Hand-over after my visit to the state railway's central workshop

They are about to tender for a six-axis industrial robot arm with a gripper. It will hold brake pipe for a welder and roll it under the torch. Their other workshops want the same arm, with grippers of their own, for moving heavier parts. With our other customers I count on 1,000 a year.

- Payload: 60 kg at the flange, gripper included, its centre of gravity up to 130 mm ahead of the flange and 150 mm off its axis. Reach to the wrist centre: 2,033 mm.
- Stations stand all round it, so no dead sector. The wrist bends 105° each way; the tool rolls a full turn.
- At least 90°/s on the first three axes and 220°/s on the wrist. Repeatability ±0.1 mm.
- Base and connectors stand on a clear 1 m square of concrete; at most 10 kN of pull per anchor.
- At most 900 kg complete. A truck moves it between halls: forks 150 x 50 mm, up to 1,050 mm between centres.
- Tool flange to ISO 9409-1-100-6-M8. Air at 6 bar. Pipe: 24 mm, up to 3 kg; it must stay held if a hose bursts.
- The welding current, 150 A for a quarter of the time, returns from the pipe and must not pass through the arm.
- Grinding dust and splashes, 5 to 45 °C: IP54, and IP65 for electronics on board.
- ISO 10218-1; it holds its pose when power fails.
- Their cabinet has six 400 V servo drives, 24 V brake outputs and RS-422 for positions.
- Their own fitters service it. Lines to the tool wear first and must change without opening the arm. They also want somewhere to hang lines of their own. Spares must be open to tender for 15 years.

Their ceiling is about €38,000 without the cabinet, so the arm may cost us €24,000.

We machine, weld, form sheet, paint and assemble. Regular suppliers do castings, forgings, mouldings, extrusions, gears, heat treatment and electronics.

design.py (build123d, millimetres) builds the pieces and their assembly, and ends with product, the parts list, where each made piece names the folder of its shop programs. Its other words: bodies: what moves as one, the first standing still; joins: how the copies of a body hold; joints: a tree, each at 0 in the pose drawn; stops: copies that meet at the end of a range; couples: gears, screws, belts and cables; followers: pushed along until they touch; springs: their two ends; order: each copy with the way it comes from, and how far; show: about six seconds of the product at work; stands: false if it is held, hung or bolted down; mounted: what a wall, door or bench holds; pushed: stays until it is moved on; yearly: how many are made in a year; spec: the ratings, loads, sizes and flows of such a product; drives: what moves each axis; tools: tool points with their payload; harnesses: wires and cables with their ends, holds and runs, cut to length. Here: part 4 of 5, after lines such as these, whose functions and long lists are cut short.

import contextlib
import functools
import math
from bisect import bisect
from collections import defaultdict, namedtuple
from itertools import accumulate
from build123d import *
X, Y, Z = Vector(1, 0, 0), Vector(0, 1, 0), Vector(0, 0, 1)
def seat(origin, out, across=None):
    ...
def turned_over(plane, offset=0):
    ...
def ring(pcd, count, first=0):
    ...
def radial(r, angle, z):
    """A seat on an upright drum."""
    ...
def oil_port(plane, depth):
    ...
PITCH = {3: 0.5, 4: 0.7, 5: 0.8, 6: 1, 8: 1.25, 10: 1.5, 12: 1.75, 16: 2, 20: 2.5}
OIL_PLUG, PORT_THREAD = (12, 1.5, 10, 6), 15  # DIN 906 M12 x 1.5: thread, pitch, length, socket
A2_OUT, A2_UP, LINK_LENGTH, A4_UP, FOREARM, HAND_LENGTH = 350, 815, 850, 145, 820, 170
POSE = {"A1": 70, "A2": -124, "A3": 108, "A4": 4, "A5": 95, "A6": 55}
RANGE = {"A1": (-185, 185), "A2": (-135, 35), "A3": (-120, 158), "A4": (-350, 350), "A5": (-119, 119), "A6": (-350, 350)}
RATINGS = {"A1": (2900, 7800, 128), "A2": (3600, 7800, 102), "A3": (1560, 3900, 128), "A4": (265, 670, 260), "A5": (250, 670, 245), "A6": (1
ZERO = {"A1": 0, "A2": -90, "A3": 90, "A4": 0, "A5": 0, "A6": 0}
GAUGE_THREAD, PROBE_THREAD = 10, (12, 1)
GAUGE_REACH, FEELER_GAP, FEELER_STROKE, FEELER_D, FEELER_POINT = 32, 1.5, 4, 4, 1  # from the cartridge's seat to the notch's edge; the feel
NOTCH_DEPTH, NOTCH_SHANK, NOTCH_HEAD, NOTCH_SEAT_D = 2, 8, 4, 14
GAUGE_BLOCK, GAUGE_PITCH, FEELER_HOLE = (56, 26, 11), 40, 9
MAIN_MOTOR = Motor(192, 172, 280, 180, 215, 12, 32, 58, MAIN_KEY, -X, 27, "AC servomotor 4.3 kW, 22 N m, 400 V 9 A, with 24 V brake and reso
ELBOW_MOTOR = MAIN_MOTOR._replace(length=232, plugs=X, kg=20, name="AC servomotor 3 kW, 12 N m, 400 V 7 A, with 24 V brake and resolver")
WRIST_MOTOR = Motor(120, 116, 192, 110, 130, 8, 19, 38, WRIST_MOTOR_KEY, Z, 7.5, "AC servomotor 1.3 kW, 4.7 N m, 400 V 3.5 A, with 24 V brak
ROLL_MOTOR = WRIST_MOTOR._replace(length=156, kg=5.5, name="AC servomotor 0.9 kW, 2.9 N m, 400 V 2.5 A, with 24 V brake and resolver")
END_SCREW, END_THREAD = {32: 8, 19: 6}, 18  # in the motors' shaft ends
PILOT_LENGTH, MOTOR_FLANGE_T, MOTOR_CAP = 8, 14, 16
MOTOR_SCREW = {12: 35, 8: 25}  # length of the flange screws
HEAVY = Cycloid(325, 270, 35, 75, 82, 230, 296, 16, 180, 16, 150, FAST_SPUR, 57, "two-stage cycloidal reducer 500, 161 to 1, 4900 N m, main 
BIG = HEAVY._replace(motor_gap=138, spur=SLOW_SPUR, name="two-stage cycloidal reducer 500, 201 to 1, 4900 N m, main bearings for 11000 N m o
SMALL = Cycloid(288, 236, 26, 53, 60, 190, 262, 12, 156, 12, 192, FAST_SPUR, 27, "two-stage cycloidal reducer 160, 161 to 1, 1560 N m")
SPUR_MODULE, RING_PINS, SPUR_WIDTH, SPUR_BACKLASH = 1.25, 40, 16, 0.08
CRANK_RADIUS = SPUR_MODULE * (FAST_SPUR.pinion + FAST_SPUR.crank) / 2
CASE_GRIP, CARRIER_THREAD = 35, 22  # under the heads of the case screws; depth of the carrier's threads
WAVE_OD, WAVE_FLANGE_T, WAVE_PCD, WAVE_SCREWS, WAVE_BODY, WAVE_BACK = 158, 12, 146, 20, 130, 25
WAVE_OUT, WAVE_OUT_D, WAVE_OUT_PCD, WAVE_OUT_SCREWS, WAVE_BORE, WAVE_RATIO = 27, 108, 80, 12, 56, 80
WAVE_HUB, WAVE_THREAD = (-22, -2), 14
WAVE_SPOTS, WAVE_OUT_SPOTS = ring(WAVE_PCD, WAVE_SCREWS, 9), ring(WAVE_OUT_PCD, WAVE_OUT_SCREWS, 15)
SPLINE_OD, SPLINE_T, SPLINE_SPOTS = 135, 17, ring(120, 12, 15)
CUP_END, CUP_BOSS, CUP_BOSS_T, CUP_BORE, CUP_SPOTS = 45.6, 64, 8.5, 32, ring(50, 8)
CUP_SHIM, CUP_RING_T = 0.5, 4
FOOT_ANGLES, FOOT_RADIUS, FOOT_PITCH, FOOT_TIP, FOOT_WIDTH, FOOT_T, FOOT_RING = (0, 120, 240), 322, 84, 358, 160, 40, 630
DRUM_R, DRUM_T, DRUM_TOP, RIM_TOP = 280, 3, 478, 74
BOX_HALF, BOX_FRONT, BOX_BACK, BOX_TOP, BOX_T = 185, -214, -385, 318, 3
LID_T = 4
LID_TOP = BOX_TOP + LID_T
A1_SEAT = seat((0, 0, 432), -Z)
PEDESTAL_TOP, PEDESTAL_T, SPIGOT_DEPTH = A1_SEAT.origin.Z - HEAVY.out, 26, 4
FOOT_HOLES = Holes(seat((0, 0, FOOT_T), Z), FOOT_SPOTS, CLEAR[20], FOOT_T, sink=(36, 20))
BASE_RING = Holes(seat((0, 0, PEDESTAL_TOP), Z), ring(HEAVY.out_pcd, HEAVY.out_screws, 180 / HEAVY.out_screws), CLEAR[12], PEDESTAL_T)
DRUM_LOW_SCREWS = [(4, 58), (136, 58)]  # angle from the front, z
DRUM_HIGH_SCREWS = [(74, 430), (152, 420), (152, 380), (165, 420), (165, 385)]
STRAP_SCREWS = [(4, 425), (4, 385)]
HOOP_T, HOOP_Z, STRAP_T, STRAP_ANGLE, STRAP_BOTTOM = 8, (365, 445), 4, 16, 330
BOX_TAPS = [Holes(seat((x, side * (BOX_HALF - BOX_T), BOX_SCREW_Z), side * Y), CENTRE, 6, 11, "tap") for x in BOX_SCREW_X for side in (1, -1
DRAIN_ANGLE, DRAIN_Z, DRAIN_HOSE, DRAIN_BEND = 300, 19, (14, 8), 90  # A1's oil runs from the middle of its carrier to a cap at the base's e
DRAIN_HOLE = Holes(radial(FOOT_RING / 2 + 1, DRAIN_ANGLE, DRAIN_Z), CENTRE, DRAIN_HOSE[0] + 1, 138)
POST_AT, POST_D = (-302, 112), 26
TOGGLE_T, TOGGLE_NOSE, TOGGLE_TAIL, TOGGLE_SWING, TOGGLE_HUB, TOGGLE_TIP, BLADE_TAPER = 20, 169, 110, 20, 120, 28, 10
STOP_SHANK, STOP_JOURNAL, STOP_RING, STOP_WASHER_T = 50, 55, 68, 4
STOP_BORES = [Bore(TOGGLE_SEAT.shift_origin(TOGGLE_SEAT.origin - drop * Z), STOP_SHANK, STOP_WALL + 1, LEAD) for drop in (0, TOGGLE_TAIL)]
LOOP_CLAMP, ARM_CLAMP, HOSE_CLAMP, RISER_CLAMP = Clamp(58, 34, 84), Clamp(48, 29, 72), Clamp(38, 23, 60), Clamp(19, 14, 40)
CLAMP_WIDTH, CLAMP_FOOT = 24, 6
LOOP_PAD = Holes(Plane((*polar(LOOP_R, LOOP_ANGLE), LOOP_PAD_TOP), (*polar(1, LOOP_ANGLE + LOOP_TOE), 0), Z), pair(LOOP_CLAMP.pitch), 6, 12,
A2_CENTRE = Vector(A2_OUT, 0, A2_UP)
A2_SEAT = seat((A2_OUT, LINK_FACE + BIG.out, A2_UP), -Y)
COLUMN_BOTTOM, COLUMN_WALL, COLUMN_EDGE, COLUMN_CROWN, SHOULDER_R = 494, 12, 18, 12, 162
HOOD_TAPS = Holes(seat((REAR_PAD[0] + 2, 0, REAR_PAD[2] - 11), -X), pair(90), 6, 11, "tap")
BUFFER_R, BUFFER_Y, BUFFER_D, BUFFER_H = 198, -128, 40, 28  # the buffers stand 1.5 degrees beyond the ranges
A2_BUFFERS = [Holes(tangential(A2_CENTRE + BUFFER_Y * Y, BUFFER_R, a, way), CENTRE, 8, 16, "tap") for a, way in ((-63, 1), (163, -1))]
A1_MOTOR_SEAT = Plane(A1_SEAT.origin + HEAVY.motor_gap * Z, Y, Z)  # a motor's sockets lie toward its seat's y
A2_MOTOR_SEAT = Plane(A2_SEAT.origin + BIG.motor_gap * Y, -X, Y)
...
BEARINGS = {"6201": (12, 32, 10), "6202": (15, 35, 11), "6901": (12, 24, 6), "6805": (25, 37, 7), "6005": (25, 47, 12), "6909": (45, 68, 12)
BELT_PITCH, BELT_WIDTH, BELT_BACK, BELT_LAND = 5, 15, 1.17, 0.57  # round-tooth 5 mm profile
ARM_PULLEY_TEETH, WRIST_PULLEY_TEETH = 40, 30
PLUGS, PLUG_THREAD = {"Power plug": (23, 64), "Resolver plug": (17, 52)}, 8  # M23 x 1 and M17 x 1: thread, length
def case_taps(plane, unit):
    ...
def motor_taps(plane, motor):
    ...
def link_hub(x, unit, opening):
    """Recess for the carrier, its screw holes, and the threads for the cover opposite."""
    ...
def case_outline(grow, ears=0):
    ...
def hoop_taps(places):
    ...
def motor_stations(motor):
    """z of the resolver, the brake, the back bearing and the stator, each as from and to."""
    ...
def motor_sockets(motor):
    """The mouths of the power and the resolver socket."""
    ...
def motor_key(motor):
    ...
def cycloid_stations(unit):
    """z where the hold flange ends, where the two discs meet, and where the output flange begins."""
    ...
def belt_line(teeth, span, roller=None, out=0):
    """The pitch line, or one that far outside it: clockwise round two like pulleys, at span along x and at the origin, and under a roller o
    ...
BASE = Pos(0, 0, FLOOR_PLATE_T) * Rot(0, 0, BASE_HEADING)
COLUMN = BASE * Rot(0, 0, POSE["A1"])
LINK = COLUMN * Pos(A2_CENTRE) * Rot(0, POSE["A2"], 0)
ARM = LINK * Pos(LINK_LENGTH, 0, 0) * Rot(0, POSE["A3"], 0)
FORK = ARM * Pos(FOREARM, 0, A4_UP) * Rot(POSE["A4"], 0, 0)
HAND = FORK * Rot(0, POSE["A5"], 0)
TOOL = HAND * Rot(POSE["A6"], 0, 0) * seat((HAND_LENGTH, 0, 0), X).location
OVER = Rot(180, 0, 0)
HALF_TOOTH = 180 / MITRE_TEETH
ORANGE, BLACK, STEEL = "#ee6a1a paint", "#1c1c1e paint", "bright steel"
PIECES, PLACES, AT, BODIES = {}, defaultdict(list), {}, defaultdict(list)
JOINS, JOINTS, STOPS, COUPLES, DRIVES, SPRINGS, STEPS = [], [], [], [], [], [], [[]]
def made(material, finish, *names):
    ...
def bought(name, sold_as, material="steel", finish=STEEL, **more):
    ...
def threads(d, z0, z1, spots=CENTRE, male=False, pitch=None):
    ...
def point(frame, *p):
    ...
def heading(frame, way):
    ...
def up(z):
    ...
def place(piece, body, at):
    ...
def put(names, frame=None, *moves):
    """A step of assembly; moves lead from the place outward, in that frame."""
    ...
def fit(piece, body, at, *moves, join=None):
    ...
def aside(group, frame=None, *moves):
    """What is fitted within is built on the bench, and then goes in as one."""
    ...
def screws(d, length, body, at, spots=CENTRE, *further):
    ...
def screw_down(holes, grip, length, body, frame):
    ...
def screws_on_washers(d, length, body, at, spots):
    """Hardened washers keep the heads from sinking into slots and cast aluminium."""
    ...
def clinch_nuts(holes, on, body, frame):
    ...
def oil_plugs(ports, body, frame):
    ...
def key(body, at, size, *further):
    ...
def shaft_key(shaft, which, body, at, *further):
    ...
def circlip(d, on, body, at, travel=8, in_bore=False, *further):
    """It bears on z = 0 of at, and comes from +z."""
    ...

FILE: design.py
def bearing(size, at, move, shaft, housing, kind="deep groove ball bearing {}-2RS, {} x {} x {}, clearance C3"):
    """shaft and housing: the body and the copy that each ring sits on; a ring that floats, or is held by its faces, has no copy."""
    sold_as = kind.format(size, *BEARINGS[size])
    rings = [place(bought(f"Bearing {size} {ring} ring", sold_as, "bearing steel"), body, at) for ring, (body, _) in (("inner", shaft), ("outer", housing))]
    JOINS.extend([ring, on, "press"] for ring, (_, on) in zip(rings, (shaft, housing)) if on)  # k5 on the shaft, H7 in a bore with a circlip: both drawn at the nominal size
    put(rings, at, move)


def needle_bearing(on, body, at, move):
    fit(bought("Needle bearing", "drawn cup needle bearing HK1210, 12 x 16 x 10", "bearing steel"), body, at, move, join=(on, "press"))


def shaft_seal(size, housing, at, move):
    """housing: the body and the copy that it is pressed into."""
    piece = bought("Shaft seal {}".format(*size), "rotary shaft seal {} x {} x {}, FKM".format(*size), "rubber FKM", "black rubber")
    fit(piece, housing[0], at, move, join=(housing[1], "press"))


def shim(d, body, at, *moves):
    """at: the cone's apex of the gear that it sets."""
    fit(bought(f"Shim {d}", f"ground shim ring, bore {d}, {GEAR_SHOULDER - GEAR_BACK} thick"), body, at * up(GEAR_BACK), *moves)


def mitre_gear(piece, d, hand, body, at, *moves):
    sold_as = f"spiral mitre gear, hardened and ground, module {MITRE_MODULE}, {MITRE_TEETH} teeth, {hand} hand, bore {d}, keyway"
    return fit(bought(piece, sold_as, "case-hardening steel 16MnCr5"), body, at, *moves)


def o_ring(d, body, at):
    PIECES[f"O ring {d}"] = {"bought": f"ORING {d}x3", "material": "rubber NBR"}
    fit(f"O ring {d}", body, at, 30 * Z)


def clamp(size, holes, body, frame, length=14):
    piece = bought(f"Conduit clamp {size.bore}", f"hinged conduit clamp, bore {size.bore}", "PA6", "black plastic")
    name = fit(piece, body, frame * holes.seat.location, 20 * Z)  # it opens for the conduit, and is drawn shut as one piece
    screw_down(holes, CLAMP_FOOT, length, body, frame)
    return name


def hinge(name, on, at, moves=None):
    JOINTS.append({"name": name, "type": "hinge", "on": on, "moves": moves or name, "at": point(at, 0, 0, 0), "axis": heading(at, Z)})
    if name in RANGE:
        JOINTS[-1]["range"] = [end - POSE[name] for end in RANGE[name]]


def motor_place(plane):
    return plane.location * Rot(0, 180, 0)


def motor(kind, spec, body, rotor_body, at, shaft):
    """A servomotor, with its key. Gives the housing, the stator and the rotor."""
    shares = [("housing", 0.27, "aluminium", "#26272a paint"), ("stator", 0.38, "electrical steel and copper", "copper"), ("rotor", 0.2, "steel", STEEL),
              ("brake", 0.12, "steel", "zinc steel"), ("resolver", 0, "electrical steel and copper", "copper")]
    names = [place(bought(f"{kind} motor {part}", spec.name, material, finish, grams=round(1000 * spec.kg * share) or 70), *((rotor_body, shaft) if part == "rotor" else (body, at)))
             for part, share, material, finish in shares]
    bought(f"{kind} motor bearing", spec.name, "bearing steel", grams=3 * spec.shaft)
    names += [place(f"{kind} motor bearing", body, at * up(z)) for z in (motor_stations(spec)[2][0], -12)]
    PIECES[f"{kind} motor rotor"]["threads"] = threads(END_SCREW[spec.shaft], spec.shaft_length, spec.shaft_length - END_THREAD)
    PIECES[f"{kind} motor housing"]["threads"] = [{"male": True, "d": d, "pitch": 1, "from": point(mouth.location, 0, 0, 0), "to": point(mouth.location, 0, 0, PLUG_THREAD)}
                                                  for mouth, (d, _) in zip(motor_sockets(spec), PLUGS.values())]
    put(names)
    key(rotor_body, shaft * motor_key(spec).location, spec.key)
    return names[:3]


MOTORS, PINIONS = {}, {"A1": "Main pinion", "A2": "Shoulder pinion", "A3": "Elbow pinion"}


def mount_motor(axis, parts, spec, body, frame, plane):
    screw_down(motor_taps(plane, spec), MOTOR_FLANGE_T, MOTOR_SCREW[spec.screw], body, frame)
    MOTORS[axis] = (parts[0], spec, body)
    rated, peak, speed = RATINGS[axis]
    DRIVES.append({"joint": axis, "by": parts[1:], "rated": rated, "peak": peak, "speed": speed, "brake": True, **({"with": "A4"} if axis in ("A5", "A6") else {})})  # the A6 motor turns with A5 as well


def cycloid(axis, kind, unit, case_body, carrier_body, at, case_at, move):
    def part(name, share, body, where=at, finish=STEEL, material="alloy steel", **more):
        return place(bought(f"{kind} reducer {name}", unit.name, material, finish, grams=round(1000 * unit.kg * share), **more), body, where)

    low, middle, high = cycloid_stations(unit)
    case = part("case", 0.34, case_body, case_at, ORANGE)
    carrier = part("carrier", 0.37, carrier_body, threads=threads(12, unit.out, unit.out - CARRIER_THREAD, ring(unit.out_pcd, unit.out_screws, 180 / unit.out_screws))
                   + threads(OIL_PLUG[0], unit.out, unit.out - PORT_THREAD, pitch=OIL_PLUG[1]))
    inside = [part("disc", 0.08, carrier_body, at * up(z)) for z in (low, middle)] + [part("main bearing", 0.02, case_body, at * up(z)) for z in (low - 13, high)]
    inside.append(part("lip seal", 0.003, case_body, at * up(high + 13), "black rubber", "rubber FKM"))
    way, moving = (1, carrier) if axis == "A2" else (-1, case)
    for k, spot in enumerate(ring(2 * CRANK_RADIUS, 3), 1):
        name = f"{axis} crank {k}"
        inside.append(part("crank", 0.029, name, at * Pos(*spot) * Rot(0, 0, 0 if unit.spur.crank % 2 else 180 / unit.spur.crank)))  # a gap faces the pinion
        hinge(name, carrier_body, AT[inside[-1]])
        COUPLES.append({"follows": name, "drive": axis, "ratio": RING_PINS * way, "between": [inside[-1], moving], "unit": True})
    # The pinion meshes with all three cranks; the further fortieth is their ride on the carrier
    COUPLES.append({"follows": f"{axis} rotor", "drive": name, "ratio": unit.spur.crank / unit.spur.pinion + 1 / RING_PINS, "between": [f"{PINIONS[axis]}-1", inside[-1]]})
    with aside(f"{axis} reducer", at, move):
        put([case, carrier, *inside])
        o_ring(unit.spigot - 5, case_body, at * up(-10) * OVER)
        if axis != "A1":
            oil_plugs([oil_port(top(unit.out), PORT_THREAD)], carrier_body, at)


def main_drive(axis, kind, spec, unit, body, frame, plane, carrier_at):
    at, shaft, rotor = frame * motor_place(plane), carrier_at * up(-unit.motor_gap), f"{axis} rotor"
    end = pinion_blank(unit).outer[-1][1]
    with aside(f"{axis} drive", at, -(end + 40) * Z):
        parts = motor(kind, spec, body, rotor, at, shaft)
        o_ring(spec.pilot - 5, body, at * up(4))
        fit(PINIONS[axis], rotor, shaft, 60 * Z)
        screws(8, 10 * round((end - spec.shaft_length + 14) / 10), rotor, shaft * up(end))
    mount_motor(axis, parts, spec, body, frame, plane)
    hinge(rotor, body, shaft * OVER)


def wave_unit(kind, d, housing, output, generator, *moves):
    """A strain-wave unit; each of its three parts is given as body and place."""
    sold_as = f"strain wave reducer unit 40, {WAVE_RATIO} to 1, 268 N m, sealed, on a crossed roller bearing, input bore {d}"
    names = [place(bought(f"{kind} reducer housing", sold_as, "alloy steel", ORANGE, grams=2900), *housing),
             place(bought(f"{kind} reducer flexspline", sold_as, "alloy steel", grams=1200, threads=threads(6, WAVE_OUT, WAVE_OUT - WAVE_THREAD, WAVE_OUT_SPOTS)), *output),
             place(bought(f"{kind} reducer wave generator", sold_as, "alloy steel", grams=700), *generator)]
    with aside(f"{output[0]} reducer", housing[1], *moves):
        put(names)
        o_ring(WAVE_BODY - 5, housing[0], housing[1] * up(-10) * OVER)
    screws(6, 25, housing[0], housing[1] * up(WAVE_FLANGE_T), WAVE_SPOTS)
    return names

def pulley(teeth, d, body, at, move, flanged=True):
    """One pulley of each pair has no flanges, so that the belt slides on."""
    piece = bought(f"{'Pulley' if flanged else 'Plain pulley'} {teeth}T bore {d}", f"timing pulley HTD 5M, {teeth} teeth, 15 mm belt, {'two' if flanged else 'no'} flanges, bore {d}, keyway")
    return fit(piece, body, at, move)  # a keyed sliding fit, drawn at the nominal size


def belt(name, line, body, at):
    length = round(line.length)
    copy = place(bought(name, f"timing belt round-tooth 5 mm, 15 wide, endless, {length} long, {length // BELT_PITCH} teeth", "rubber", "black rubber", flexible=True), body, at)
    STEPS[-1].append({"put": [copy], "in_place": "threaded"})  # it is hung on slack, before its roller or its motor goes in
    return copy


def tension_roller(body, at, lift):
    """at: under the roller's axis, on the floor of the belt room."""
    sold_as = f"eccentric belt tension roller {ROLLER_D} x {ROLLER_Z[1] - ROLLER_Z[0]:g}, throw {ROLLER_THROW}, on a sealed ball bearing"
    foot = at * Pos(-ROLLER_THROW, 0)
    if lift:
        fit(bought("Roller spacer", f"spacer sleeve 6.2 x {ROLLER_FOOT} x {lift}"), "fork", foot, 70 * Z)
    hub, wheel = place(bought("Roller hub", sold_as), "fork", foot * up(lift)), place(bought("Roller ring", sold_as), body, at * up(lift))
    put([hub, wheel], at, 70 * Z)
    screws(6, 5 * ((lift + ROLLER_GRIP + 12) // 5), "fork", foot * up(lift + ROLLER_GRIP))
    hinge(body, "fork", at * up(lift + sum(ROLLER_Z) / 2))
    return wheel


def mitre_shaft(piece, shaft, mouth, body, at, housing, way_out):
    """A mitre gear is put in from inside; its shaft comes into it from outside, on two bearings, and a lip seal shuts the bore."""
    gear = mitre_gear("Mitre gear", 12, "left", body, at, -3 * Z, *way_out)
    with aside(f"{body} on its bearings", at, 120 * Z):
        name = fit(piece, body, at)
        bearing("6202", at * up(FIRST_BEARING), -40 * Z, (body, name), housing)
        bearing("6202", at * up(mouth - SEAL_ROOM - 11), 52 * Z, (body, name), housing)
        shim(12, body, at, -26 * Z)
        shaft_key(shaft, 0, body, at)
    circlip(35, housing[1], housing[0], at * up(mouth - SEAL_ROOM), 64, True)
    shaft_seal((15, 35, 7), housing, at * up(mouth) * OVER, -64 * Z)
    shaft_key(shaft, 1, body, at, 60 * X)
    circlip(12, name, body, at * up(GEAR_FRONT) * OVER, 6, False, way_out[-1].rotate(Axis.X, 180))
    hinge(body, housing[0], at * up(FIRST_BEARING + 11))
    return name, gear


def gauge_block(holes, body, frame):
    name = fit("Gauge block", body, frame * holes.seat.location, 20 * Z)
    screw_down(holes, GAUGE_BLOCK[2] - 3, 16, body, frame)
    return AT[name] * up(GAUGE_BLOCK[2])


def gauge(axis, body, at, notched_copy):
    """A gauge cartridge, whose spring holds the feeler back while the robot works."""
    feeler, seated = f"{axis} feeler", FEELER_GAP + NOTCH_DEPTH - FEELER_POINT / 2
    PIECES["Feeler clip"] = {"bought": f"DIN6799 {E_CLIP[FEELER_D][1]}", "flexible": True}
    with aside(f"{axis} gauge", at, 100 * Z):
        cartridge = fit("Gauge cartridge", body, at)
        spring = fit("Feeler spring", body, at * up(GAUGE_SPRING[0]), 20 * Z)
        with aside(f"{feeler} with clip", at, 60 * Z):
            pin = fit("Feeler", feeler, at)
            fit("Feeler clip", feeler, at * up(GAUGE_SPRING[1]), 8 * X, join=(pin, "snap"))
        lower = fit("Feeler clip", feeler, at * up(GAUGE_FOOT) * OVER, 8 * X, join=(pin, "snap"))
    JOINTS.append({"name": feeler, "type": "slide", "on": body, "moves": feeler, "at": point(at, 0, 0, 0), "axis": heading(at, -Z), "range": [0, seated], "after": {axis: ZERO[axis] - POSE[axis]}})
    STOPS.extend({"joint": feeler, "at": end, "between": copies} for end, copies in ((0, [lower, cartridge]), (seated, [pin, notched_copy])))
    SPRINGS.append({"copy": spring, "from": [body, point(at, 0, 0, GAUGE_SPRING[0])], "to": [feeler, point(at, 0, 0, GAUGE_SPRING[1])]})


def notch_pin(hole, on, body, frame):
    fit("Notch pin", body, frame * hole.seat.location, 30 * Z, join=(on, "press"))


def bulkhead(piece, at, t=BOX_T, body="base"):
    """A fitting in a hole of the sheet, with its nut behind."""
    name = fit(piece, body, at, 40 * Z)
    fit(bought("Bulkhead nut", "panel nut M20 x 1.5", "brass", "nickel", threads=threads(20, 0, 5, pitch=1.5)), body, at * up(-t) * OVER, 24 * Z)
    return name


made("ductile iron", ORANGE, "Base frame", "Rotating column")
made("aluminium A356", ORANGE, "Link arm", "Arm housing", "Wrist fork", "Swing housing")  # heat-treated to T6 before machining
made("aluminium 6061-T6", ORANGE, "Gear cap", "Belt cover")
made("aluminium 6061-T6", "aluminium", "Clamp ring")
made("aluminium 7075-T6", ORANGE, "Output flange", "Fork ring")
made("phenolic laminate", "#1c1c1e plastic", "Gripper adapter")
made("aluminium 7075-T6", "#b9ad86 anodised aluminium", "Finger")
made("case-hardening steel 16MnCr5", STEEL, *PINIONS.values())
made("steel C45", STEEL, "A4 tube", "A5 tube", "Long cross shaft", "Short cross shaft", "A6 sleeve", "Bearing cartridge", "Wrist hub", "Cup ring")
made("steel C45", ORANGE, "Centring plug", "Wrist root")  # their bearing seats grow with the rings as they warm
made("stainless steel 303", STEEL, "Feeler", "Notch pin")
made("spring steel", STEEL, "Feeler spring")
made("structural steel S355", "blackened steel", "Stop toggle", "Stop washer")
made("hardened shaft steel", STEEL, "A6 core", "A5 input shaft")
made("alloy steel 42CrMo4", "blackened steel", "Tool flange", "Stop pin")
made("free-cutting steel 11SMnPb30", "zinc steel", "Gauge cartridge", "Gauge block", "Finger tip", "Screw sleeve", "Thread sleeve")
made("free-cutting steel 11SMnPb30", "blackened steel", "Notch post")
made("mild steel S235", "#8a8c92 paint", "Foot plate")
made("mild steel S235", ORANGE, "Apron", "Shoulder cover", "Elbow cover", "Motor plate", "Jack lug")
made("mild steel S235", BLACK, "Left drum", "Right drum", "Drum hoop", "Drum strap", "Connector box", "Case cover", "Fitting guard", "Cable hood", "Fork slot", "Slot bracket", "Ring bracket", "Rail angle", "Rail plate", "Hose arm")
made("structural steel S355", BLACK, "Box lid", "Hose rail")
made("aluminium A356", BLACK, "Board case")
made("FR4", "green", "Resolver board")
PIECES["Gauge cartridge"]["threads"] = threads(GAUGE_THREAD, GAUGE_CARTRIDGE.grooves[0][1], -GAUGE_BLOCK[2], male=True)
for piece, holes in (("Apron", A1_GAUGE_TAP), ("Link arm", A2_GAUGE_TAP), ("Gauge block", GAUGE_HOLES[1]), ("Wrist fork", A5_GAUGE_TAP)):
    mouth, floor = [point(holes.seat.location, *holes.spots[0], -depth) for depth in (holes.sink[1] if holes.sink else 0, holes.depth)]
    PIECES[piece]["threads"] = [{"male": False, "d": holes.d, "pitch": PITCH[holes.d], "from": mouth, "to": floor}]

ACROSS = seat((0, 0, 0), Y).location
hinge("A1", "base", COLUMN * up(A1_SEAT.origin.Z), "column")
hinge("A2", "column", LINK * ACROSS * up(A2_SEAT.origin.Y), "link")
hinge("A3", "link", ARM * ACROSS * up(A3_SEAT.origin.Y), "arm")
hinge("A4", "arm", ARM * A4_SEAT.location, "fork")
hinge("A5", "fork", HAND * ACROSS, "hand")
hinge("A6", "hand", HAND * A6_SEAT.location, "tool")


def build_trailing_stop():
    pivot, catch = [BASE * hole.seat.location for hole in STOP_BORES]
    _, pin = [fit("Stop pin", "base", at, 60 * Z, join=("Base frame-1", "press")) for at in (pivot, catch)]
    buffer = fit(bought("Buffer ring", f"polyurethane buffer ring {STOP_JOURNAL} x {STOP_RING} x {TOGGLE_T}", "rubber", "black rubber"), "base", catch * up(0.5), 30 * Z, join=(pin, "press"))
    toggle = fit("Stop toggle", "toggle", pivot * up(0.5), 30 * Z)
    for at in (pivot, catch):
        fit("Stop washer", "base", at * up(TOGGLE_T + 1), 10 * Z)
        screw_down(STOP_PIN.holes[0], STOP_WASHER_T, 25, "base", at)
    hinge("toggle", "base", pivot * up(TOGGLE_T / 2))
    JOINTS[-1] |= {"range": [-TOGGLE_SWING, TOGGLE_SWING], "holds_by": "load"}  # its heavy tail sets it upright again
    STOPS.extend({"joint": "toggle", "at": end, "between": [toggle, buffer]} for end in JOINTS[-1]["range"])


def build_base():
    with aside("base with column"):  # on a stand, as the A1 carrier is screwed on from below
        fit("Base frame", "base", BASE)
        clamp(LOOP_CLAMP, LOOP_PAD, "base", BASE, 16)
        build_trailing_stop()
        fit_drum("Right drum", -1)
        with aside("column with reducer", COLUMN, 160 * Z):
            fit("Rotating column", "column", COLUMN)
            oil_plugs(COLUMN_PORTS, "column", COLUMN)
            fit("Apron", "column", COLUMN, -80 * Z)
            screw_down(APRON_TAPS, APRON_T, 25, "column", COLUMN)
            clamp(LOOP_CLAMP, LOOP_TAPS, "column", COLUMN, 16)
            clamp(ARM_CLAMP, APRON_CLAMP, "column", COLUMN, 16)
            clamp(ARM_CLAMP, CHIN_TAPS, "column", COLUMN)
            cycloid("A1", "Base", HEAVY, "column", "base", BASE * A1_SEAT.location, COLUMN * A1_SEAT.location, 80 * Z)
            screw_down(case_taps(A1_SEAT, HEAVY), CASE_GRIP, 55, "column", COLUMN)
        screws(12, 45, "base", BASE * turned_over(BASE_RING.seat, -PEDESTAL_T).location, BASE_RING.spots)
        fit_drain()
        for a in FOOT_ANGLES:
            foot = BASE * Rot(0, 0, a) * Pos(FOOT_RADIUS, 0)
            fit("Foot plate", "base", foot, -40 * Z)
            screws(20, 45, "base", foot * up(FOOT_T - FOOT_HOLES.sink[1]), FOOT_TAPS.spots, 24 * Z, 300 * X)
    bought("Anchor", "resin anchor M16 with nut and washer", finish="zinc steel")
    for foot in PLACES["Foot plate"]:
        put([place("Anchor", "base", foot * Pos(*spot)) for spot in ANCHOR_HOLES.spots], foot, 40 * Z, 300 * X)


def fit_drain():
    d, pitch, length, _ = OIL_PLUG
    ends = [{"male": True, "d": d, "pitch": pitch, "from": point(plane.location, 0, 0, 0), "to": point(plane.location, 0, 0, length)} for plane in (top(PEDESTAL_TOP), DRAIN_HOLE.seat)]
    hose = place(bought("Drain hose", f"oil hose {DRAIN_HOSE[1]} x {DRAIN_HOSE[0]} with crimped M{d} x {pitch} ends", "rubber NBR", "black rubber", threads=ends), "base", BASE)
    STEPS[-1].append({"put": [hose], "in_place": "threaded"})
    fit(bought("Drain cap", f"sealing cap nut M{d} x {pitch}", finish="zinc steel", threads=threads(d, 0, length, pitch=pitch)), "base", BASE * DRAIN_HOLE.seat.location, 14 * Z)


def build_column():
    cycloid("A2", "Main", BIG, "column", "link", LINK * Pos(-A2_CENTRE) * A2_SEAT.location, COLUMN * A2_SEAT.location, 140 * Z)
    screw_down(case_taps(A2_SEAT, BIG), CASE_GRIP, 55, "column", COLUMN)
    main_drive("A1", "Main", MAIN_MOTOR, HEAVY, "column", COLUMN, A1_MOTOR_SEAT, AT["Base reducer carrier-1"])
    main_drive("A2", "Main", MAIN_MOTOR, BIG, "column", COLUMN, A2_MOTOR_SEAT, AT["Main reducer carrier-1"])
    bought("Buffer", f"polyurethane stop buffer {BUFFER_D} x {BUFFER_H} with M8 stud", "rubber", "black rubber", grams=70, threads=threads(8, 0, -14, male=True))
    for holes in A2_BUFFERS:
        fit("Buffer", "column", COLUMN * holes.seat.location, 16 * Z)
    fit(bought("Cable bush", f"cable bush {CABLE_BUSH[0]} x {A2_CABLE_HOLE[1]} x {CABLE_BUSH[2] - CABLE_BUSH[1]}", "rubber", "black rubber"), "column", COLUMN * A2_CABLE_HOLE[0].location, 50 * Z,
        join=("Rotating column-1", "press"))
    gauge("A1", "column", COLUMN * Pos(*POST_AT, COLUMN_BOTTOM), "Notch pin-4")
    notch_pin(A2_NOTCH, "Rotating column-1", "column", COLUMN)


def build_link_and_arm():
    shoulder, elbow = [link_hub(x, unit, opening) for x, unit, _, opening in LINK_HUBS]
    fit("Link arm", "link", LINK, -80 * Y)
    screws_on_washers(12, 45, "link", LINK * turned_over(shoulder[1].seat, -LINK_FLANGE_T).location, shoulder[1].spots)
    gauge("A2", "link", LINK * A2_GAUGE_TAP.seat.location * up(-A2_GAUGE_TAP.sink[1]), "Notch pin-1")
    notch_pin(A3_NOTCH, "Link arm-1", "link", LINK)
    with aside("arm with reducer", ARM, 100 * Y):
        fit("Arm housing", "arm", ARM)
        oil_plugs(A3_PORTS, "arm", ARM)
        cycloid("A3", "Elbow", SMALL, "arm", "link", LINK * Pos(LINK_LENGTH, 0) * A3_SEAT.location, ARM * A3_SEAT.location, 120 * Z)
        screw_down(case_taps(A3_SEAT, SMALL), CASE_GRIP, 55, "arm", ARM)
        main_drive("A3", "Elbow", ELBOW_MOTOR, SMALL, "arm", ARM, A3_MOTOR_SEAT, AT["Elbow reducer carrier-1"])
        for holes in A3_BUFFERS:
            fit("Buffer", "arm", ARM * holes.seat.location, 16 * Z)
        gauge("A3", "arm", gauge_block(A3_GAUGE_PAD, "arm", ARM), "Notch pin-2")
    screws_on_washers(12, 45, "link", LINK * turned_over(elbow[1].seat, -LINK_FLANGE_T).location, elbow[1].spots)
    for piece, (_, _, taps) in (("Shoulder cover", shoulder), ("Elbow cover", elbow)):
        fit(piece, "link", LINK * taps.seat.location, 20 * Z)
        screw_down(taps, COVER_T, 12, "link", LINK)
    clamp(ARM_CLAMP, LINK_CLAMP_TAPS, "link", LINK)


ARM_LINE = ARM * seat((0, 0, A4_UP), X).location
FORK_LINE = ARM_LINE * Rot(0, 0, POSE["A4"])
SHAFT_LINE = FORK_LINE * Rot(0, 0, HALF_TOOTH)
A5_LINE, A5_CROSS_LINE, A6_CROSS_LINE = [FORK * seat((x, 0, 0), -Y).location for x in (0, A5_CROSS, A6_CROSS)]
A6_LINE = HAND * seat((0, 0, 0), X).location * Rot(0, 0, HALF_TOOTH - POSE["A5"])


def build_wrist_root():
    arm = ("arm", "Arm housing-1")
    with aside("A4 tube with front bearing", ARM_LINE, 720 * Z):
        tube = fit("A4 tube", "A4 tube", ARM_LINE)
        bearing("6909", ARM_LINE * up(NOSE_BEARING), 60 * Z, ("A4 tube", tube), ("arm", None))
        circlip(45, tube, "A4 tube", ARM_LINE * up(NOSE_BEARING + 12), 50)
    shaft_seal((45, NOSE_SEAL_BORE.d, 10), arm, ARM * NOSE_SEAL.location, 50 * Z)
    shaft_key(A4_TUBE, 1, "A4 tube", ARM_LINE, 40 * X)
    at, sold_as = up(A4_SEAT.origin.X), f"strain wave reducer, high-torque cup component set 40, {WAVE_RATIO} to 1, 268 N m, greased, one-piece wave generator of bore 40"
    spline = place(bought("Root reducer housing", sold_as, "alloy steel", grams=750), "arm", ARM_LINE * at)
    generator = place(bought("Root reducer wave generator", sold_as, "alloy steel", grams=650), "A4 tube", ARM_LINE * up(A4_HUB[1] - WAVE_HUB[1]))
    put([spline, generator], ARM_LINE, 60 * Z)
    screw_down(SPLINE_TAPS, SPLINE_T, 30, "arm", ARM)
    circlip(40, tube, "A4 tube", ARM_LINE * up(A4_HUB[1]), 50)
    with aside("hub with cup", ARM_LINE, 60 * Z):  # the tube is turned slowly as the cup goes on, and the mesh lies open to view
        hub = fit("Wrist hub", "fork", FORK_LINE)
        shim_piece = bought("Friction shim", f"diamond-coated friction shim for the cup of a size 40 set, {CUP_BORE} x {CUP_BOSS} x {CUP_SHIM}")  # with it the eight screws hold 1400 N m
        fit(shim_piece, "fork", FORK_LINE * at * up(CUP_END), -30 * Z)
        output = fit(bought("Root reducer flexspline", sold_as, "alloy steel", grams=300), "fork", FORK_LINE * at, -30 * Z)
        cup_ring = fit("Cup ring", "fork", FORK_LINE * at * up(CUP_END - CUP_BOSS_T), -60 * Z)
        screws(6, 30, "fork", AT[cup_ring] * up(-CUP_RING_T) * OVER, CUP_SPOTS)
    fit("Wrist root", "arm", ARM_LINE, 80 * Z)
    bearing("10020", ARM_LINE * up(ROOT_BEARING[0]), 60 * Z, ("fork", hub), ("arm", None), "crossed roller bearing {}, {} x {} x {}, sealed, preloaded, 50.9 kN")
    fit("Clamp ring", "arm", ARM_LINE * up(ROOT_BEARING[1]), 40 * Z)
    screw_down(NOSE_TAPS, ROOT_BEARING[1] + CLAMP_RING_T - ARM_NOSE, 90, "arm", ARM)
    flange = fit("Output flange", "fork", FORK_LINE * up(ROOT_BEARING[1]), 50 * Z)
    screws(8, 40, "fork", AT[flange] * up(OUTPUT_FLANGE_T - 9), WAVE_OUT_SPOTS)
    bearing("6909", ARM_LINE * up(BULKHEAD_BEARING), -160 * Z, ("A4 tube", tube), arm)
    circlip(68, arm[1], "arm", ARM_LINE * up(BULKHEAD_BEARING) * OVER, 150, True)
    shaft_key(A4_TUBE, 0, "A4 tube", ARM_LINE, -150 * X)
    pulley(ARM_PULLEY_TEETH, 45, "A4 tube", ARM_LINE * up(A4_PULLEY), -140 * Z)
    circlip(45, tube, "A4 tube", ARM_LINE * up(A4_PULLEY) * OVER, 110)
    hinge("A4 tube", "arm", ARM_LINE * up(BULKHEAD_BEARING))
    COUPLES.append({"follows": "A4 tube", "drive": "A4", "ratio": -WAVE_RATIO, "between": [generator, output], "unit": True})


def build_fork():
    """The fork with the two inner shafts and both cross shafts. Gives their gears."""
    fork = ("fork", "Wrist fork-1")
    ring_at = FORK_LINE * up(FOREARM + FORK_BACK - FORK_RING_T)
    with aside("fork with shafts", ARM_LINE, 800 * Z):
        fit("Wrist fork", "fork", FORK)
        oil_plugs(FORK_PORTS, "fork", FORK)
        bought("Wrist buffer", "polyurethane stop buffer {} x {} with M6 stud".format(*WRIST_BUFFER), "rubber", "black rubber", grams=12, threads=threads(6, 0, -6, male=True))
        for holes in A5_BUFFERS:
            put([place("Wrist buffer", "fork", FORK * holes.seat.location * Pos(*spot)) for spot in holes.spots], FORK * holes.seat.location, 10 * Z)
        _, a6_cross = mitre_shaft("Short cross shaft", SHORT_CROSS_SHAFT, SHORT_MOUTH, "A6 cross shaft", A6_CROSS_LINE, fork, [-160 * X])
        with aside("core with gear", FORK, -200 * X):
            core = fit("A6 core", "A6 core", SHAFT_LINE)
            circlip(12, core, "A6 core", SHAFT_LINE * up(A6_APEX - GEAR_SHOULDER) * OVER, 870)
            shim(12, "A6 core", SHAFT_LINE * up(A6_APEX) * OVER, -110 * Z)
            shaft_key(A6_CORE, 1, "A6 core", SHAFT_LINE)
            core_gear = mitre_gear("Core mitre gear", 12, "right", "A6 core", SHAFT_LINE * up(A6_APEX) * OVER, -110 * Z)
            circlip(12, core, "A6 core", SHAFT_LINE * up(A6_APEX - GEAR_FRONT), 80)
            circlip(12, core, "A6 core", SHAFT_LINE * up(CORE_BEARING - 1), 12)
        _, a5_cross = mitre_shaft("Long cross shaft", LONG_CROSS_SHAFT, LONG_MOUTH, "A5 cross shaft", A5_CROSS_LINE, fork, [-100 * X])
        bearing("6901", SHAFT_LINE * up(CORE_BEARING), 30 * Z, ("A6 core", core), fork)
        circlip(12, core, "A6 core", SHAFT_LINE * up(CORE_BEARING + 6), 20)
        fit(bought("Sealing cap", "end cap 24 x 4", "rubber NBR", "black rubber"), "fork", FORK * CORE_BORE.seat.location * up(-4), 20 * Z, join=(fork[1], "press"))
        with aside("A5 tube with ring", ARM_LINE, -830 * Z):
            tube = fit("A5 tube", "A5 tube", SHAFT_LINE)
            rear, front = CORE_NEEDLES
            sold_as, at = f"drive shaft bush, oil-filled sintered bronze in a bonded NBR jacket, 12 x {A5_TUBE_BORE} x {STEADY_LENGTH}", SHAFT_LINE * up(CORE_STEADY)
            bush = place(bought("Steady bush", sold_as, "sintered bronze", "bronze"), "A5 tube", at)
            jacket = place(bought("Steady bush jacket", sold_as, "rubber NBR", "black rubber"), "A5 tube", at)
            put([bush, jacket], at, 420 * Z)
            JOINS.append([jacket, tube, "press"])
            needle_bearing(tube, "A5 tube", SHAFT_LINE * up(rear), -20 * Z)
            for z, way in ((rear, -1), (front, 1)):
                shaft_seal(NEEDLE_SEAL, ("A5 tube", tube), SHAFT_LINE * up(z - NEEDLE_SEAL[2]), way * 20 * Z)
            needle_bearing(tube, "A5 tube", SHAFT_LINE * up(front), 14 * Z)
            fork_ring = fit("Fork ring", "fork", ring_at, 70 * Z)
            o_ring(FORK_BORE.d - 5, "fork", ring_at * up(FORK_RING.grooves[0][1] + 2))
            shaft_seal((28, 40, 7), ("fork", fork_ring), ring_at * up(RING_BEARING - 9), 50 * Z)
            bearing("6005", ring_at * up(RING_BEARING), 50 * Z, ("A5 tube", tube), ("fork", fork_ring))
            shim(25, "A5 tube", SHAFT_LINE * up(A5_APEX) * OVER, -30 * Z)
            shaft_key(A5_TUBE, 1, "A5 tube", SHAFT_LINE)
            tube_gear = mitre_gear("Hollow mitre gear", 25, "right", "A5 tube", SHAFT_LINE * up(A5_APEX) * OVER, -40 * Z)
            circlip(25, tube, "A5 tube", SHAFT_LINE * up(A5_APEX - GEAR_FRONT))
        screw_down(FORK_TAPS, FORK_RING_T - 9, 25, "fork", FORK)
        at = FORK * CAP_BORE.seat.location * up(-CAP_BORE.depth)
        with aside("gear cap with seal", at, 24 * Z):
            fit("Gear cap", "fork", at)
            o_ring(CAP_BORE.d - 5, "fork", at * up(GEAR_CAP.grooves[0][1] + 2))
        circlip(CAP_BORE.d, fork[1], "fork", at * up(CAP_T), 12, True)
    for side in (1, -1):
        screws(5, 20, "fork", ring_at * up(FORK_RING_T - 8), [(x, y) for x, y in FORK_RING_SPOTS if side * y > 0], 8 * Z, side * 60 * Y)
    bearing("6805", ARM_LINE * up(A4_PULLEY - 4), -120 * Z, ("A5 tube", tube), ("A4 tube", "A4 tube-1"))
    shaft_key(A5_TUBE, 0, "A5 tube", SHAFT_LINE, -120 * X)
    pulley(ARM_PULLEY_TEETH, 25, "A5 tube", SHAFT_LINE * up(A5_PULLEY), -110 * Z)
    circlip(25, tube, "A5 tube", SHAFT_LINE * up(A5_PULLEY) * OVER, 80)
    shaft_key(A6_CORE, 0, "A6 core", SHAFT_LINE, -80 * X)
    hinge("A5 tube", "fork", ring_at * up(12) * OVER)
    hinge("A6 core", "fork", SHAFT_LINE * up(CORE_BEARING + 3) * OVER)
    return [tube_gear, a5_cross], [core_gear, a6_cross]

def build_hand(a5_gears, a6_gears):
    hand = ("hand", "Swing housing-1")
    with aside("swing housing with reducers", FORK, 170 * X):
        fit("Swing housing", "hand", HAND)
        oil_plugs(HAND_PORTS, "hand", HAND)
        notch_pin(A5_NOTCH, hand[1], "hand", HAND)
        a6_shaft, a6_gear = mitre_shaft("Long cross shaft", LONG_CROSS_SHAFT, LONG_MOUTH, "A6 input", A6_LINE, hand, [-26 * Z, 120 * X.rotate(Axis.Z, POSE["A5"] - HALF_TOOTH)])
        at = HAND * A6_SEAT.location
        _, a6_output, a6_generator = wave_unit("Hand", 12, ("hand", at), ("tool", at * Rot(0, 0, POSE["A6"])), ("A6 input", A6_LINE * up(A6_SEAT.origin.X)), 40 * Z)
        circlip(12, a6_shaft, "A6 input", A6_LINE * up(OUTER_PULLEY + PULLEY_WIDTH), 40)
        flange = fit("Tool flange", "tool", TOOL * up(-TOOL_FLANGE_T), 20 * Z)
        screws(6, 20, "tool", TOOL * up(-7), WAVE_OUT_SPOTS)
        fit("Sealing cap", "tool", TOOL * up(-10.5), 20 * Z, join=(flange, "press"))
        at = FORK * A5_SEAT.location
        a5_housing, _, a5_generator = wave_unit("Hand", 12, ("hand", HAND * A5_SEAT.location), ("fork", at), ("A5 input", at), 40 * Z)
    with aside("A5 input shaft with key", A5_LINE, 240 * Z):
        a5_shaft = fit("A5 input shaft", "A5 input", A5_LINE)
        circlip(12, a5_shaft, "A5 input", A5_LINE * up(A5_HUB[0]), 170)
        shaft_key(A5_INPUT_SHAFT, 0, "A5 input", A5_LINE)
    circlip(12, a5_shaft, "A5 input", A5_LINE * up(A5_HUB[1]) * OVER, 80)
    at = FORK * ACROSS * up(CHEEK_FACE)  # the plug centres the flexspline, and its bearing takes the wave generator's thrust
    circlip(12, a5_shaft, "A5 input", at * up(-SHAFT_CLIP[12][0]), 60)
    plug = fit("Centring plug", "fork", at, 60 * Z)
    screws(6, 50, "fork", at * up(PLUG_COLLAR + PLUG_COLLAR_T), CHEEK_RING.spots)
    bearing("6201", at, 60 * Z, ("A5 input", a5_shaft), ("fork", plug))
    circlip(12, a5_shaft, "A5 input", at * up(10), 50)
    circlip(32, plug, "fork", at * up(10), 50, True)
    fit(bought("Plug cap", "end cap 32 x 7", "rubber NBR", ORANGE), "fork", at * up(PLUG_END - 7), 20 * Z, join=(plug, "press"))
    with aside("sleeve in its cartridge", A5_LINE, 120 * Z):
        cartridge = fit("Bearing cartridge", "hand", HAND * seat((0, 0, 0), -Y).location)
        o_ring(CARTRIDGE_BORE.d - 5, "hand", A5_LINE * up(CARTRIDGE.grooves[0][1] + 2) * OVER)
        shaft_seal((25, 40, 7), ("hand", cartridge), A5_LINE * up(SLEEVE_WEB[1] - 2) * OVER, -30 * Z)
        with aside("sleeve on its bearing", A5_LINE, 70 * Z):
            sleeve_copy = fit("A6 sleeve", "A6 sleeve", A5_LINE)
            needle_bearing(sleeve_copy, "A6 sleeve", A5_LINE * up(SLEEVE_NEEDLE), 16 * Z)
            shaft_seal(NEEDLE_SEAL, ("A6 sleeve", sleeve_copy), A5_LINE * up(SLEEVE_NEEDLE + 10 + NEEDLE_SEAL[2]) * OVER, -10 * Z)
            bearing("6005", A5_LINE * up(SLEEVE_WEB[1]), -60 * Z, ("A6 sleeve", sleeve_copy), ("hand", cartridge))
        bearing("6005", A5_LINE * up(GEAR_SHOULDER), -40 * Z, ("A6 sleeve", sleeve_copy), ("hand", cartridge))
        shim(25, "A6 sleeve", A5_LINE, -30 * Z)
        shaft_key(A6_SLEEVE, 0, "A6 sleeve", A5_LINE)
        shaft_key(A6_SLEEVE, 1, "A6 sleeve", A5_LINE)
        sleeve_gear = mitre_gear("Hollow mitre gear", 25, "right", "A6 sleeve", A5_LINE, -40 * Z)
        circlip(25, sleeve_copy, "A6 sleeve", A5_LINE * up(GEAR_FRONT) * OVER)
    screw_down(CARTRIDGE_TAPS, 6, 14, "hand", HAND)
    bearing("16011", A5_LINE * up(SUPPORT_BEARING[0]), 80 * Z, ("hand", cartridge), ("fork", "Wrist fork-1"))
    circlip(55, cartridge, "hand", A5_LINE * up(SUPPORT_BEARING[1]), 64)
    gauge("A5", "fork", FORK * A5_GAUGE_TAP.seat.location * up(-A5_GAUGE_TAP.sink[1]), "Notch pin-3")
    hinge("A5 input", "fork", A5_LINE * up(-CHEEK_FACE))
    hinge("A6 sleeve", "hand", A5_LINE * up(SLEEVE_WEB[0]))
    COUPLES.extend([{"follows": "A5 input", "drive": "A5", "ratio": -WAVE_RATIO - 1, "between": [a5_generator, a5_housing], "unit": True},
                    {"follows": "A6 input", "drive": "A6", "ratio": -WAVE_RATIO, "between": [a6_generator, a6_output], "unit": True},
                    {"follows": "A6 sleeve", "drive": "A6 input", "ratio": -1, "between": [sleeve_gear, a6_gear]}])
    for axis, z, cross_line, cross_shaft_copy, span, body, shaft, d, long_shaft, gears in (
            ("A6", INNER_PULLEY, A6_CROSS_LINE, "Short cross shaft-1", -A6_CROSS, "A6 sleeve", sleeve_copy, 25, "A6 core", a6_gears),
            ("A5", OUTER_PULLEY, A5_CROSS_LINE, "Long cross shaft-1", -A5_CROSS, "A5 input", a5_shaft, 12, "A5 tube", a5_gears)):
        cross = f"{axis} cross shaft"
        if axis == "A5":
            circlip(12, shaft, body, A5_LINE * up(z - 1), 30)
            shaft_key(A5_INPUT_SHAFT, 1, body, A5_LINE)
        back, front = pulley(WRIST_PULLEY_TEETH, 12, cross, cross_line * up(z), 60 * Z, False), pulley(WRIST_PULLEY_TEETH, d, body, A5_LINE * up(z), 60 * Z)
        circlip(12, cross_shaft_copy, cross, cross_line * up(z + PULLEY_WIDTH), 40)
        circlip(d, shaft, body, A5_LINE * up(z + PULLEY_WIDTH), 40)
        band = belt(f"{axis} wrist belt", belt_line(WRIST_PULLEY_TEETH, span, ROLLER_AT[axis]), "fork", cross_line * up(z + PULLEY_WIDTH / 2))
        roller = tension_roller(f"{axis} roller", cross_line * Pos(*ROLLER_AT[axis], -BELT_FLOOR - ROLLER_TAPS.sink[1]), z - INNER_PULLEY)
        COUPLES.append({"follows": cross, "drive": body, "between": [back, front], "belt": band})
        COUPLES.append({"follows": f"{axis} roller", "drive": cross, "between": [roller, back], "belt": band, "crossed": True})  # it runs on the belt's back
        COUPLES.append({"follows": long_shaft, "drive": cross, "ratio": -1, "between": gears})
    cover = fit("Belt cover", "fork", FORK * COVER_TAPS.seat.location, 20 * Z)
    screw_down(COVER_TAPS, BELT_COVER_T, 14, "fork", FORK)
    fit(bought("Cover plug", "blanking plug 36", "rubber EPDM", ORANGE), "fork", AT[cover] * Pos(*COVER_PORT.spots[0], BELT_COVER_T), 12 * Z, join=(cover, "press"))


def build_wrist_drives():
    for axis, plane, taps, tube, tube_pulley, line, toward, span in (("A4", A4_MOTOR_SEAT, PLATE_TAPS[0], "A4 tube", "Pulley 40T bore 45-1", ARM_LINE, 0, A4_BELT_SPAN),
                                                                     ("A5", A5_MOTOR_SEAT, PLATE_TAPS[1], "A5 tube", "Pulley 40T bore 25-1", SHAFT_LINE, -90, A5_BELT_SPAN)):
        at, rotor, plate = ARM * motor_place(plane), f"{axis} rotor", ARM * taps.seat.location
        shaft, reach = Location(at.position, line.orientation), WRIST_MOTOR.shaft_length + PLATE_T
        band = belt(f"{axis} arm belt", belt_line(ARM_PULLEY_TEETH, span), "arm", ARM_LINE * up(plane.origin.X + reach - PULLEY_WIDTH / 2) * Rot(0, 0, toward))
        with aside(f"{axis} drive", at, -260 * Z):
            parts = motor("Wrist", WRIST_MOTOR, "arm", rotor, at, shaft)
            fit("Motor plate", "arm", plate, -60 * Z)
            mount_motor(axis, parts, WRIST_MOTOR, "arm", ARM, plane)
            lug = fit("Jack lug", "arm", plate * JACK_LUG_TAPS.seat.location, 20 * Z)
            screw_down(JACK_LUG_TAPS, JACK_LUG_T, 14, "arm", plate)
            driver = pulley(ARM_PULLEY_TEETH, WRIST_MOTOR.shaft, rotor, shaft * up(reach) * OVER, -40 * Z, False)
            fit(bought("End washer", "shaft end washer 6.4 x 28 x 3"), rotor, shaft * up(reach), 10 * Z)
            screws(6, 30, rotor, shaft * up(reach + 3))
        screws_on_washers(6, 30, "arm", plate * up(PLATE_T), taps.spots)
        screws(6, JACK_LENGTH, "arm", AT[lug] * up(JACK_TIP + JACK_LENGTH - PLATE_TONGUE[0]), JACK_LUG_HOLES[1].spots)
        hinge(rotor, "arm", at)
        COUPLES.append({"follows": rotor, "drive": tube, "between": [driver, tube_pulley], "belt": band})
    at, shaft = ARM * motor_place(A6_MOTOR_SEAT), SHAFT_LINE * up(A6_MOTOR_SEAT.origin.X)
    sold_as = "plug-in metal bellows coupling, 10 N m, for 0.2 of offset, {} half with keyed clamp hub, bore {}"
    fit(bought("Coupling plug", sold_as.format("plug", 12), "aluminium", "aluminium"), "A6 core", shaft, -80 * Z, join=("A6 core-1", "clamp"))
    with aside("A6 drive", at, -240 * Z):
        parts = motor("Roll", ROLL_MOTOR, "arm", "A6 core", at, shaft)
        fit(bought("Coupling bellows", sold_as.format("bellows", ROLL_MOTOR.shaft), "aluminium", "aluminium"), "A6 core", shaft, 40 * Z, join=(parts[2], "clamp"))
    mount_motor("A6", parts, ROLL_MOTOR, "arm", ARM, A6_MOTOR_SEAT)
    fit(bought("Belt plug", "blanking plug 44", "rubber EPDM", "black rubber"), "arm", ARM * BELT_PLUG.seat.location, 14 * Z, join=("Arm housing-1", "press"))
    gauge("A4", "arm", gauge_block(ROOT_GAUGE, "arm", ARM_LINE), "Wrist hub-1")


GRIPPER = TOOL * up(ADAPTER_T)
WALL_THREAD = threads(20, 0, -14, male=True, pitch=1.5)


def build_tooling():
    fit("Ring bracket", "arm", ARM, 20 * Z)
    screw_down(RING_PAD, RING_BRACKET.t, 16, "arm", ARM)
    fit(bought("Guide ring", f"conduit grommet {HOSE_CLAMP.bore} for a hole of {GUIDE_HOLE}", "rubber", "#3d6fb5 plastic"), "arm", ARM * GUIDE_RING.location, 20 * Z, join=("Ring bracket-1", "snap"))
    bought("Welding coupling", "insulated welding cable bulkhead coupling, 200 A", "brass", "black plastic", grams=90, threads=WALL_THREAD)
    bought("Air coupling", "push-in bulkhead union for 6 mm hose", "brass", "nickel", grams=50, threads=WALL_THREAD)
    for piece, plane in zip(("Welding coupling", "Air coupling", "Air coupling"), COUPLINGS):
        bulkhead(piece, ARM * plane.location, RING_BRACKET.t, "arm")
    fit("Hose rail", "arm", ARM, 20 * Z)
    screw_down(RAIL_PAD, RAIL.t, 20, "arm", ARM)
    fit("Rail angle", "arm", ARM, 20 * Z)
    screw_down(RAIL_TAPS, RAIL_ANGLE.t, 12, "arm", ARM)
    fit("Rail plate", "arm", ARM * RAIL_PLATE.location, 20 * Z)
    screw_down(RAIL_PLATE_TAPS, RAIL_ANGLE.t, 10, "arm", ARM)
    fit(bought("Conduit bush", f"slit conduit bush {HOSE_CLAMP.bore} x {ARM_CROSS_HOLE[1]} x 30", "rubber", "black rubber"), "arm", ARM * turned_over(ARM_CROSS_HOLE[0], -44).location, 80 * Z,
        join=("Arm housing-1", "press"))
    clamp(HOSE_CLAMP, ARM_CLAMP_TAPS, "arm", ARM)
    clamp(HOSE_CLAMP, HOSE_CLAMP_TAPS, "arm", ARM)
    clamp(RISER_CLAMP, RISER_TAPS, "arm", ARM)
    PIECES["Dowel"] = {"bought": f"ISO2338 {TOOL_DOWEL}x20"}
    fit("Dowel", "tool", TOOL * Pos(*DOWEL_SPOT[0], -10), 14 * Z, join=("Tool flange-1", "press"))
    with aside("adapter with hose arm", TOOL, 70 * Z):
        adapter = fit("Gripper adapter", "tool", TOOL)
        for piece, holes in (("Screw sleeve", FLANGE_SLEEVES), ("Thread sleeve", GRIPPER_SLEEVES), ("Thread sleeve", HOSE_ARM_SLEEVES)):
            for spot in holes.spots:
                fit(piece, "tool", TOOL * holes.seat.location * Pos(*spot, -SLEEVE_SINK), 40 * Z, join=(adapter, "press"))
        PIECES["Gripper dowel"] = {"bought": f"ISO2338 {GRIPPER_DOWELS.d}x20"}
        for spot in GRIPPER_DOWELS.spots:
            fit("Gripper dowel", "tool", GRIPPER * Pos(*spot, -12), 16 * Z, join=(adapter, "press"))
        fit("Hose arm", "tool", TOOL, -20 * Z)
        screws(6, 20, "tool", TOOL * up(-HOSE_ARM_T) * Rot(0, 180, 0), HOSE_ARM_SPOTS)
        clamp(HOSE_CLAMP, HOSE_ARM_TAPS, "tool", TOOL)
    screws(8, 30, "tool", TOOL * up(ADAPTER_T - 12), TOOL_SPOTS)
    sold_as = f"three-jaw centric gripper {GRIPPER_D} with double-acting pneumatic cylinder, stroke {JAW_STROKE}, 900 N at 6 bar, with pilot-operated check valves at its ports"  # they keep the grip if a hose bursts
    gripper = place(bought("Gripper body", sold_as, "aluminium", "#2a2a2c anodised aluminium", grams=1500), "tool", GRIPPER)
    bought("Gripper jaw", sold_as, grams=50, threads=threads(5, JAW[3], JAW[3] - 10, JAW_SPOTS))
    jaws = [place("Gripper jaw", f"jaw {k}", GRIPPER * Rot(0, 0, a) * up(JAW_Z)) for k, a in enumerate(JAW_ANGLES, 1)]
    put([gripper, *jaws], TOOL, 20 * Z)
    screws(6, 45, "tool", GRIPPER * up(GRIPPER_H - 15), GRIPPER_SPOTS)
    for k, jaw in enumerate(jaws, 1):
        body, at = f"jaw {k}", AT[jaw] * up(JAW[3])
        fit("Finger", body, at, 20 * Z)
        screws(5, 35, body, at * up(FINGER[3] - FINGER_HOLES[0].sink[1]), JAW_SPOTS)
        fit("Finger tip", body, at * up(FINGER[3]), 20 * Z)
        screws(5, 35, body, at * up(FINGER[3] + FINGER_TIP[3] - TIP_HOLES.sink[1]), TIP_SPOTS)
        JOINTS.append({"name": body, "type": "slide", "on": "tool", "moves": body, "at": point(AT[jaw], 40, 0, 4), "axis": heading(at, -X), "range": [0, JAW_STROKE]})
        DRIVES.append({"joint": body, "by": [gripper, jaw], "rated": 300, "peak": 300, "speed": 80})  # one piston moves all three jaws; each is given a third of its force
        STOPS.extend({"joint": body, "at": end, "between": [jaw, gripper]} for end in (0, JAW_STROKE))


CASE_AT = BASE * CASE.location


def build_board_case():
    floor = CASE_AT * STANDOFF_TAPS.seat.location * up(-STANDOFF_TAPS.sink[1])
    with aside("case with board", CASE_AT, 100 * Z):
        fit("Board case", "base", CASE_AT)
        bought("Standoff", f"hexagon standoff M3 x {STANDOFF}, male and female", "brass", "nickel", threads=threads(3, STANDOFF, STANDOFF - STANDOFF_STUD) + threads(3, 0, -STANDOFF_STUD, male=True))
        put([place("Standoff", "base", floor * Pos(*spot)) for spot in BOARD_SPOTS], floor, 100 * Z)
        fit("Resolver board", "base", floor * up(STANDOFF), 100 * Z)
        screws(3, 6, "base", floor * up(STANDOFF + BOARD_SIZE[2]), BOARD_SPOTS)
    screw_down(CASE_NUTS, CASE_FLANGE_T, 20, "base", BASE)
    d, pitch, *_ = OIL_PLUG
    bought("Cable gland", f"brass cable gland M{d} x {pitch} with O-ring, IP68, for cables of 3 to 6.5", "brass", "nickel", threads=threads(d, 0, -GLAND[0], male=True, pitch=pitch))
    for spot in GLAND_HOLES.spots:
        fit("Cable gland", "base", CASE_AT * GLAND_HOLES.seat.location * Pos(*spot), 10 * Z)


def build_box():
    with aside("connector box with board", BASE, -200 * X):
        box = fit("Connector box", "base", BASE)
        for holes in (*LID_NUTS, CASE_NUTS):
            clinch_nuts(holes, box, "base", BASE)
        build_board_case()
        sold_as, at = "heavy-duty connector size 24, 46 poles, 500 V 16 A, with surface housing and hood", BASE * POWER_SOCKET.location
        put([place(bought("Power socket", sold_as, "aluminium", "#a9a7a4 paint", grams=900, threads=threads(5, 0, 12, POWER_SPOTS)), "base", at),
             place(bought("Power hood", sold_as, "aluminium", "#c6c4c0 paint", grams=500), "base", at)], at, 30 * Z)
        screws(5, 12, "base", at * up(-BOX_T) * OVER, POWER_SPOTS)
        bulkhead(bought("Data socket", "M23 panel socket, 12 poles", "brass", "nickel", grams=70, threads=WALL_THREAD), BASE * DATA_SOCKET.location)
        bulkhead(bought("Welding socket", "insulated welding cable panel socket, 200 A", "brass", "black plastic", grams=70, threads=WALL_THREAD), BASE * WELDING_SOCKET.location)
    for holes in BOX_TAPS:
        screw_down(holes, BOX_T, 12, "base", BASE)


def build_covers():
    rim = CASE_AT * CASE_TAPS.seat.location
    d = round(case_outline(CASE_GROOVE[0]).wire().length / math.pi - CASE_CORD - 1)
    fit(bought("Case seal", f"O-ring {d} x {CASE_CORD}, NBR", "rubber NBR", "black rubber"), "base", rim, 10 * Z)
    fit("Case cover", "base", rim, 20 * Z)
    screw_down(CASE_TAPS, BOX_T, 12, "base", CASE_AT)
    fit_drum("Left drum", 1)
    fit("Drum strap", "base", BASE, 20 * X)
    for holes in hoop_taps(STRAP_SCREWS):
        screw_down(holes, DRUM_T + STRAP_T, 14, "base", BASE)
    with aside("post with its pin", BASE, BOX_TOP * Z):
        post = fit("Notch post", "base", BASE * Pos(*POST_AT), join=("Base frame-1", "press"))
        notch_pin(NOTCH_POST.holes[0], post, "base", AT[post])
    with aside("lid with fittings", BASE, 25 * Z, -200 * X):
        clinch_nuts(GUARD_NUTS, fit("Box lid", "base", BASE), "base", BASE)
        for spot in AIR_SPOTS:
            bulkhead(bought("Air elbow", "bulkhead elbow with quick coupling, for 6 mm hose", "brass", "nickel", grams=160, threads=WALL_THREAD), BASE * Pos(*spot, LID_TOP), LID_T)
        with aside("guard with nuts", BASE, 100 * Z):
            clinch_nuts(VALVE_NUTS, fit("Fitting guard", "base", BASE), "base", BASE)
            screw_down(VALVE_NUTS, 0, 10, "base", BASE)
        screw_down(GUARD_NUTS, BOX_T, 12, "base", BASE)
    for holes in LID_NUTS:
        screw_down(holes, LID_T, 12, "base", BASE)
    with aside("hood with nuts", COLUMN, -110 * X):
        clinch_nuts(HOOD_NUTS, fit("Cable hood", "column", COLUMN), "column", COLUMN)
    screw_down(HOOD_NUTS, APRON_T, 20, "column", COLUMN)
    screw_down(HOOD_TAPS, BOX_T, 12, "column", COLUMN)
    PIECES["Nut M10"] = {"bought": "ISO4032 M10"}
    _, shank, length = FITTED_SCREW
    bought("Fitted screw", f"hexagon fitted screw DIN 609 M12 x {length}, shank {FITTED_SCREW[0]} k6", finish="blackened steel", threads=threads(12, -shank, -length, male=True))
    for side, taps in ((1, LUG_TAPS[:2]), (-1, LUG_TAPS[2:])):
        fit("Slot bracket", "column", COLUMN * Rot(0, 0, 90 - 90 * side), 60 * Y)
        for holes in taps:
            at = COLUMN * holes.seat.location * up(SLOT_BRACKET.t)
            put([place("Fitted screw", "column", at * Pos(*spot)) for spot in holes.spots], at, (length + 1) * Z)
        fit("Fork slot", "column", COLUMN * Pos(SLOT_AT[0], side * SLOT_AT[1], SLOT_AT[2]), 20 * Z)
        at = COLUMN * Pos(0, side * SLOT_AT[1], SLOT_BOTTOM)
        screws(10, 25, "column", at * up(-SLOT_BRACKET.t) * OVER, SLOT_SPOTS, -side * 160 * Y)
        put([place("Nut M10", "column", at * Pos(*spot, SLOT_TUBE[3])) for spot in SLOT_SPOTS], at, 16 * Z, -180 * X)


def fit_drum(piece, side):
    fit(piece, "base", BASE, side * 320 * Y)
    for a, z in DRUM_LOW_SCREWS:
        screws(6, 12, "base", BASE * radial(DRUM_R, side * a, z).location)
    if not PLACES["Drum hoop"]:
        fit("Drum hoop", "base", BASE, 140 * Z)
    for a, z in DRUM_HIGH_SCREWS:
        screws(6, 10, "base", BASE * radial(DRUM_R, side * a, z).location)


build_base()
build_column()
build_link_and_arm()
build_wrist_root()
build_hand(*build_fork())
build_wrist_drives()
build_tooling()
build_box()

# ---- Wiring. Supply, servo drives and the two-channel stop circuit stand in the cabinet, which is left out.
# Motors:    3 x 400 V from the cabinet's six drives, 9 A (A1, A2), 7 A (A3), 3.5 A (A4, A5), 2.5 A (A6), with earth; power socket, one cable a motor.
# Brakes:    24 V from the cabinet's brake outputs, 1 A each, two more cores of the same cable. A stop cuts drives and brakes' supply, and the brakes close.
# Resolvers: 8 kHz excitation, 40 mA, each from an amplifier of its own on the resolver board, which also reads each winding's sensor; J1 to J6, one cable a motor.
# Board:     24 V, 0.5 A and RS-422 from the cabinet; data socket to J7. Each of its seven cables enters the case by a gland.
# Gripper:   6 bar from a valve in the cell, two hoses from the air elbows.
# Tool hose: it wears first, so its air hoses and welding return plug on at the ring bracket, and it is changed alone.
# Welding:   the work's return, 150 A for a quarter of the time, from a finger tip to the welding socket; the gripper's adapter insulates it from the arm and its earth.
# Earth:     the cabinet's earth lead has a nut of its own on the outer end of the box's stud; a lead joins stud and base frame, and each motor earths the link that it is screwed to.
DATA_NETS = ["+24V", "TX_P", "RX_P", "GND", "TX_N", "RX_N"]
MOTOR_AMPS = {"A1": 9, "A2": 9, "A3": 7, "A4": 3.5, "A5": 3.5, "A6": 2.5}
MOTOR_CABLES = {9: (2.5, 10.2), 7: (1.5, 8.6), 3.5: (0.75, 7.6), 2.5: (0.75, 7.6)}  # amps: mm2, diameter
COLOURS = ["white", "brown", "green", "yellow", "grey", "pink", "blue", "red"]
ENDS, HOLDS, RUNS, CABLES = {}, {}, [], []


def resolver_nets(axis):
    return [f"{axis}_SIN_P", f"{axis}_TEMP", f"{axis}_EXC_P", f"{axis}_COS_P", f"{axis}_SIN_N", "GND", f"{axis}_EXC_N", f"{axis}_COS_N"]


def end(name, on, by, at, **more):
    ENDS[name] = {"on": on, "by": by, "at": point(at, 0, 0, 0), "out": heading(at, Z), **more}


def cable_lug(name, screw, at):
    """A ring lug on z = 0 of at; its wire leaves toward -x."""
    end(name, screw, "ring M8", at * Rot(0, -90, 0), row=heading(at, Z))


def clamped(name, size, copy):
    piece = f"Conduit clamp {size.bore}-{copy}"
    HOLDS[name] = {"by": piece, "at": point(AT[piece], 0, 0, size.height), "along": heading(AT[piece], Y)}


def hold(name, frame, at, along, **by):
    HOLDS[name] = {**by, "at": point(frame, *at), "along": heading(frame, Vector(along).normalized())}


def run(start, length, finish, frame=None, *points, cover=None):
    via = [start, length, *(point(frame, *p) for p in points), finish]
    RUNS.append({"via": via, "cover": cover} if cover else via)
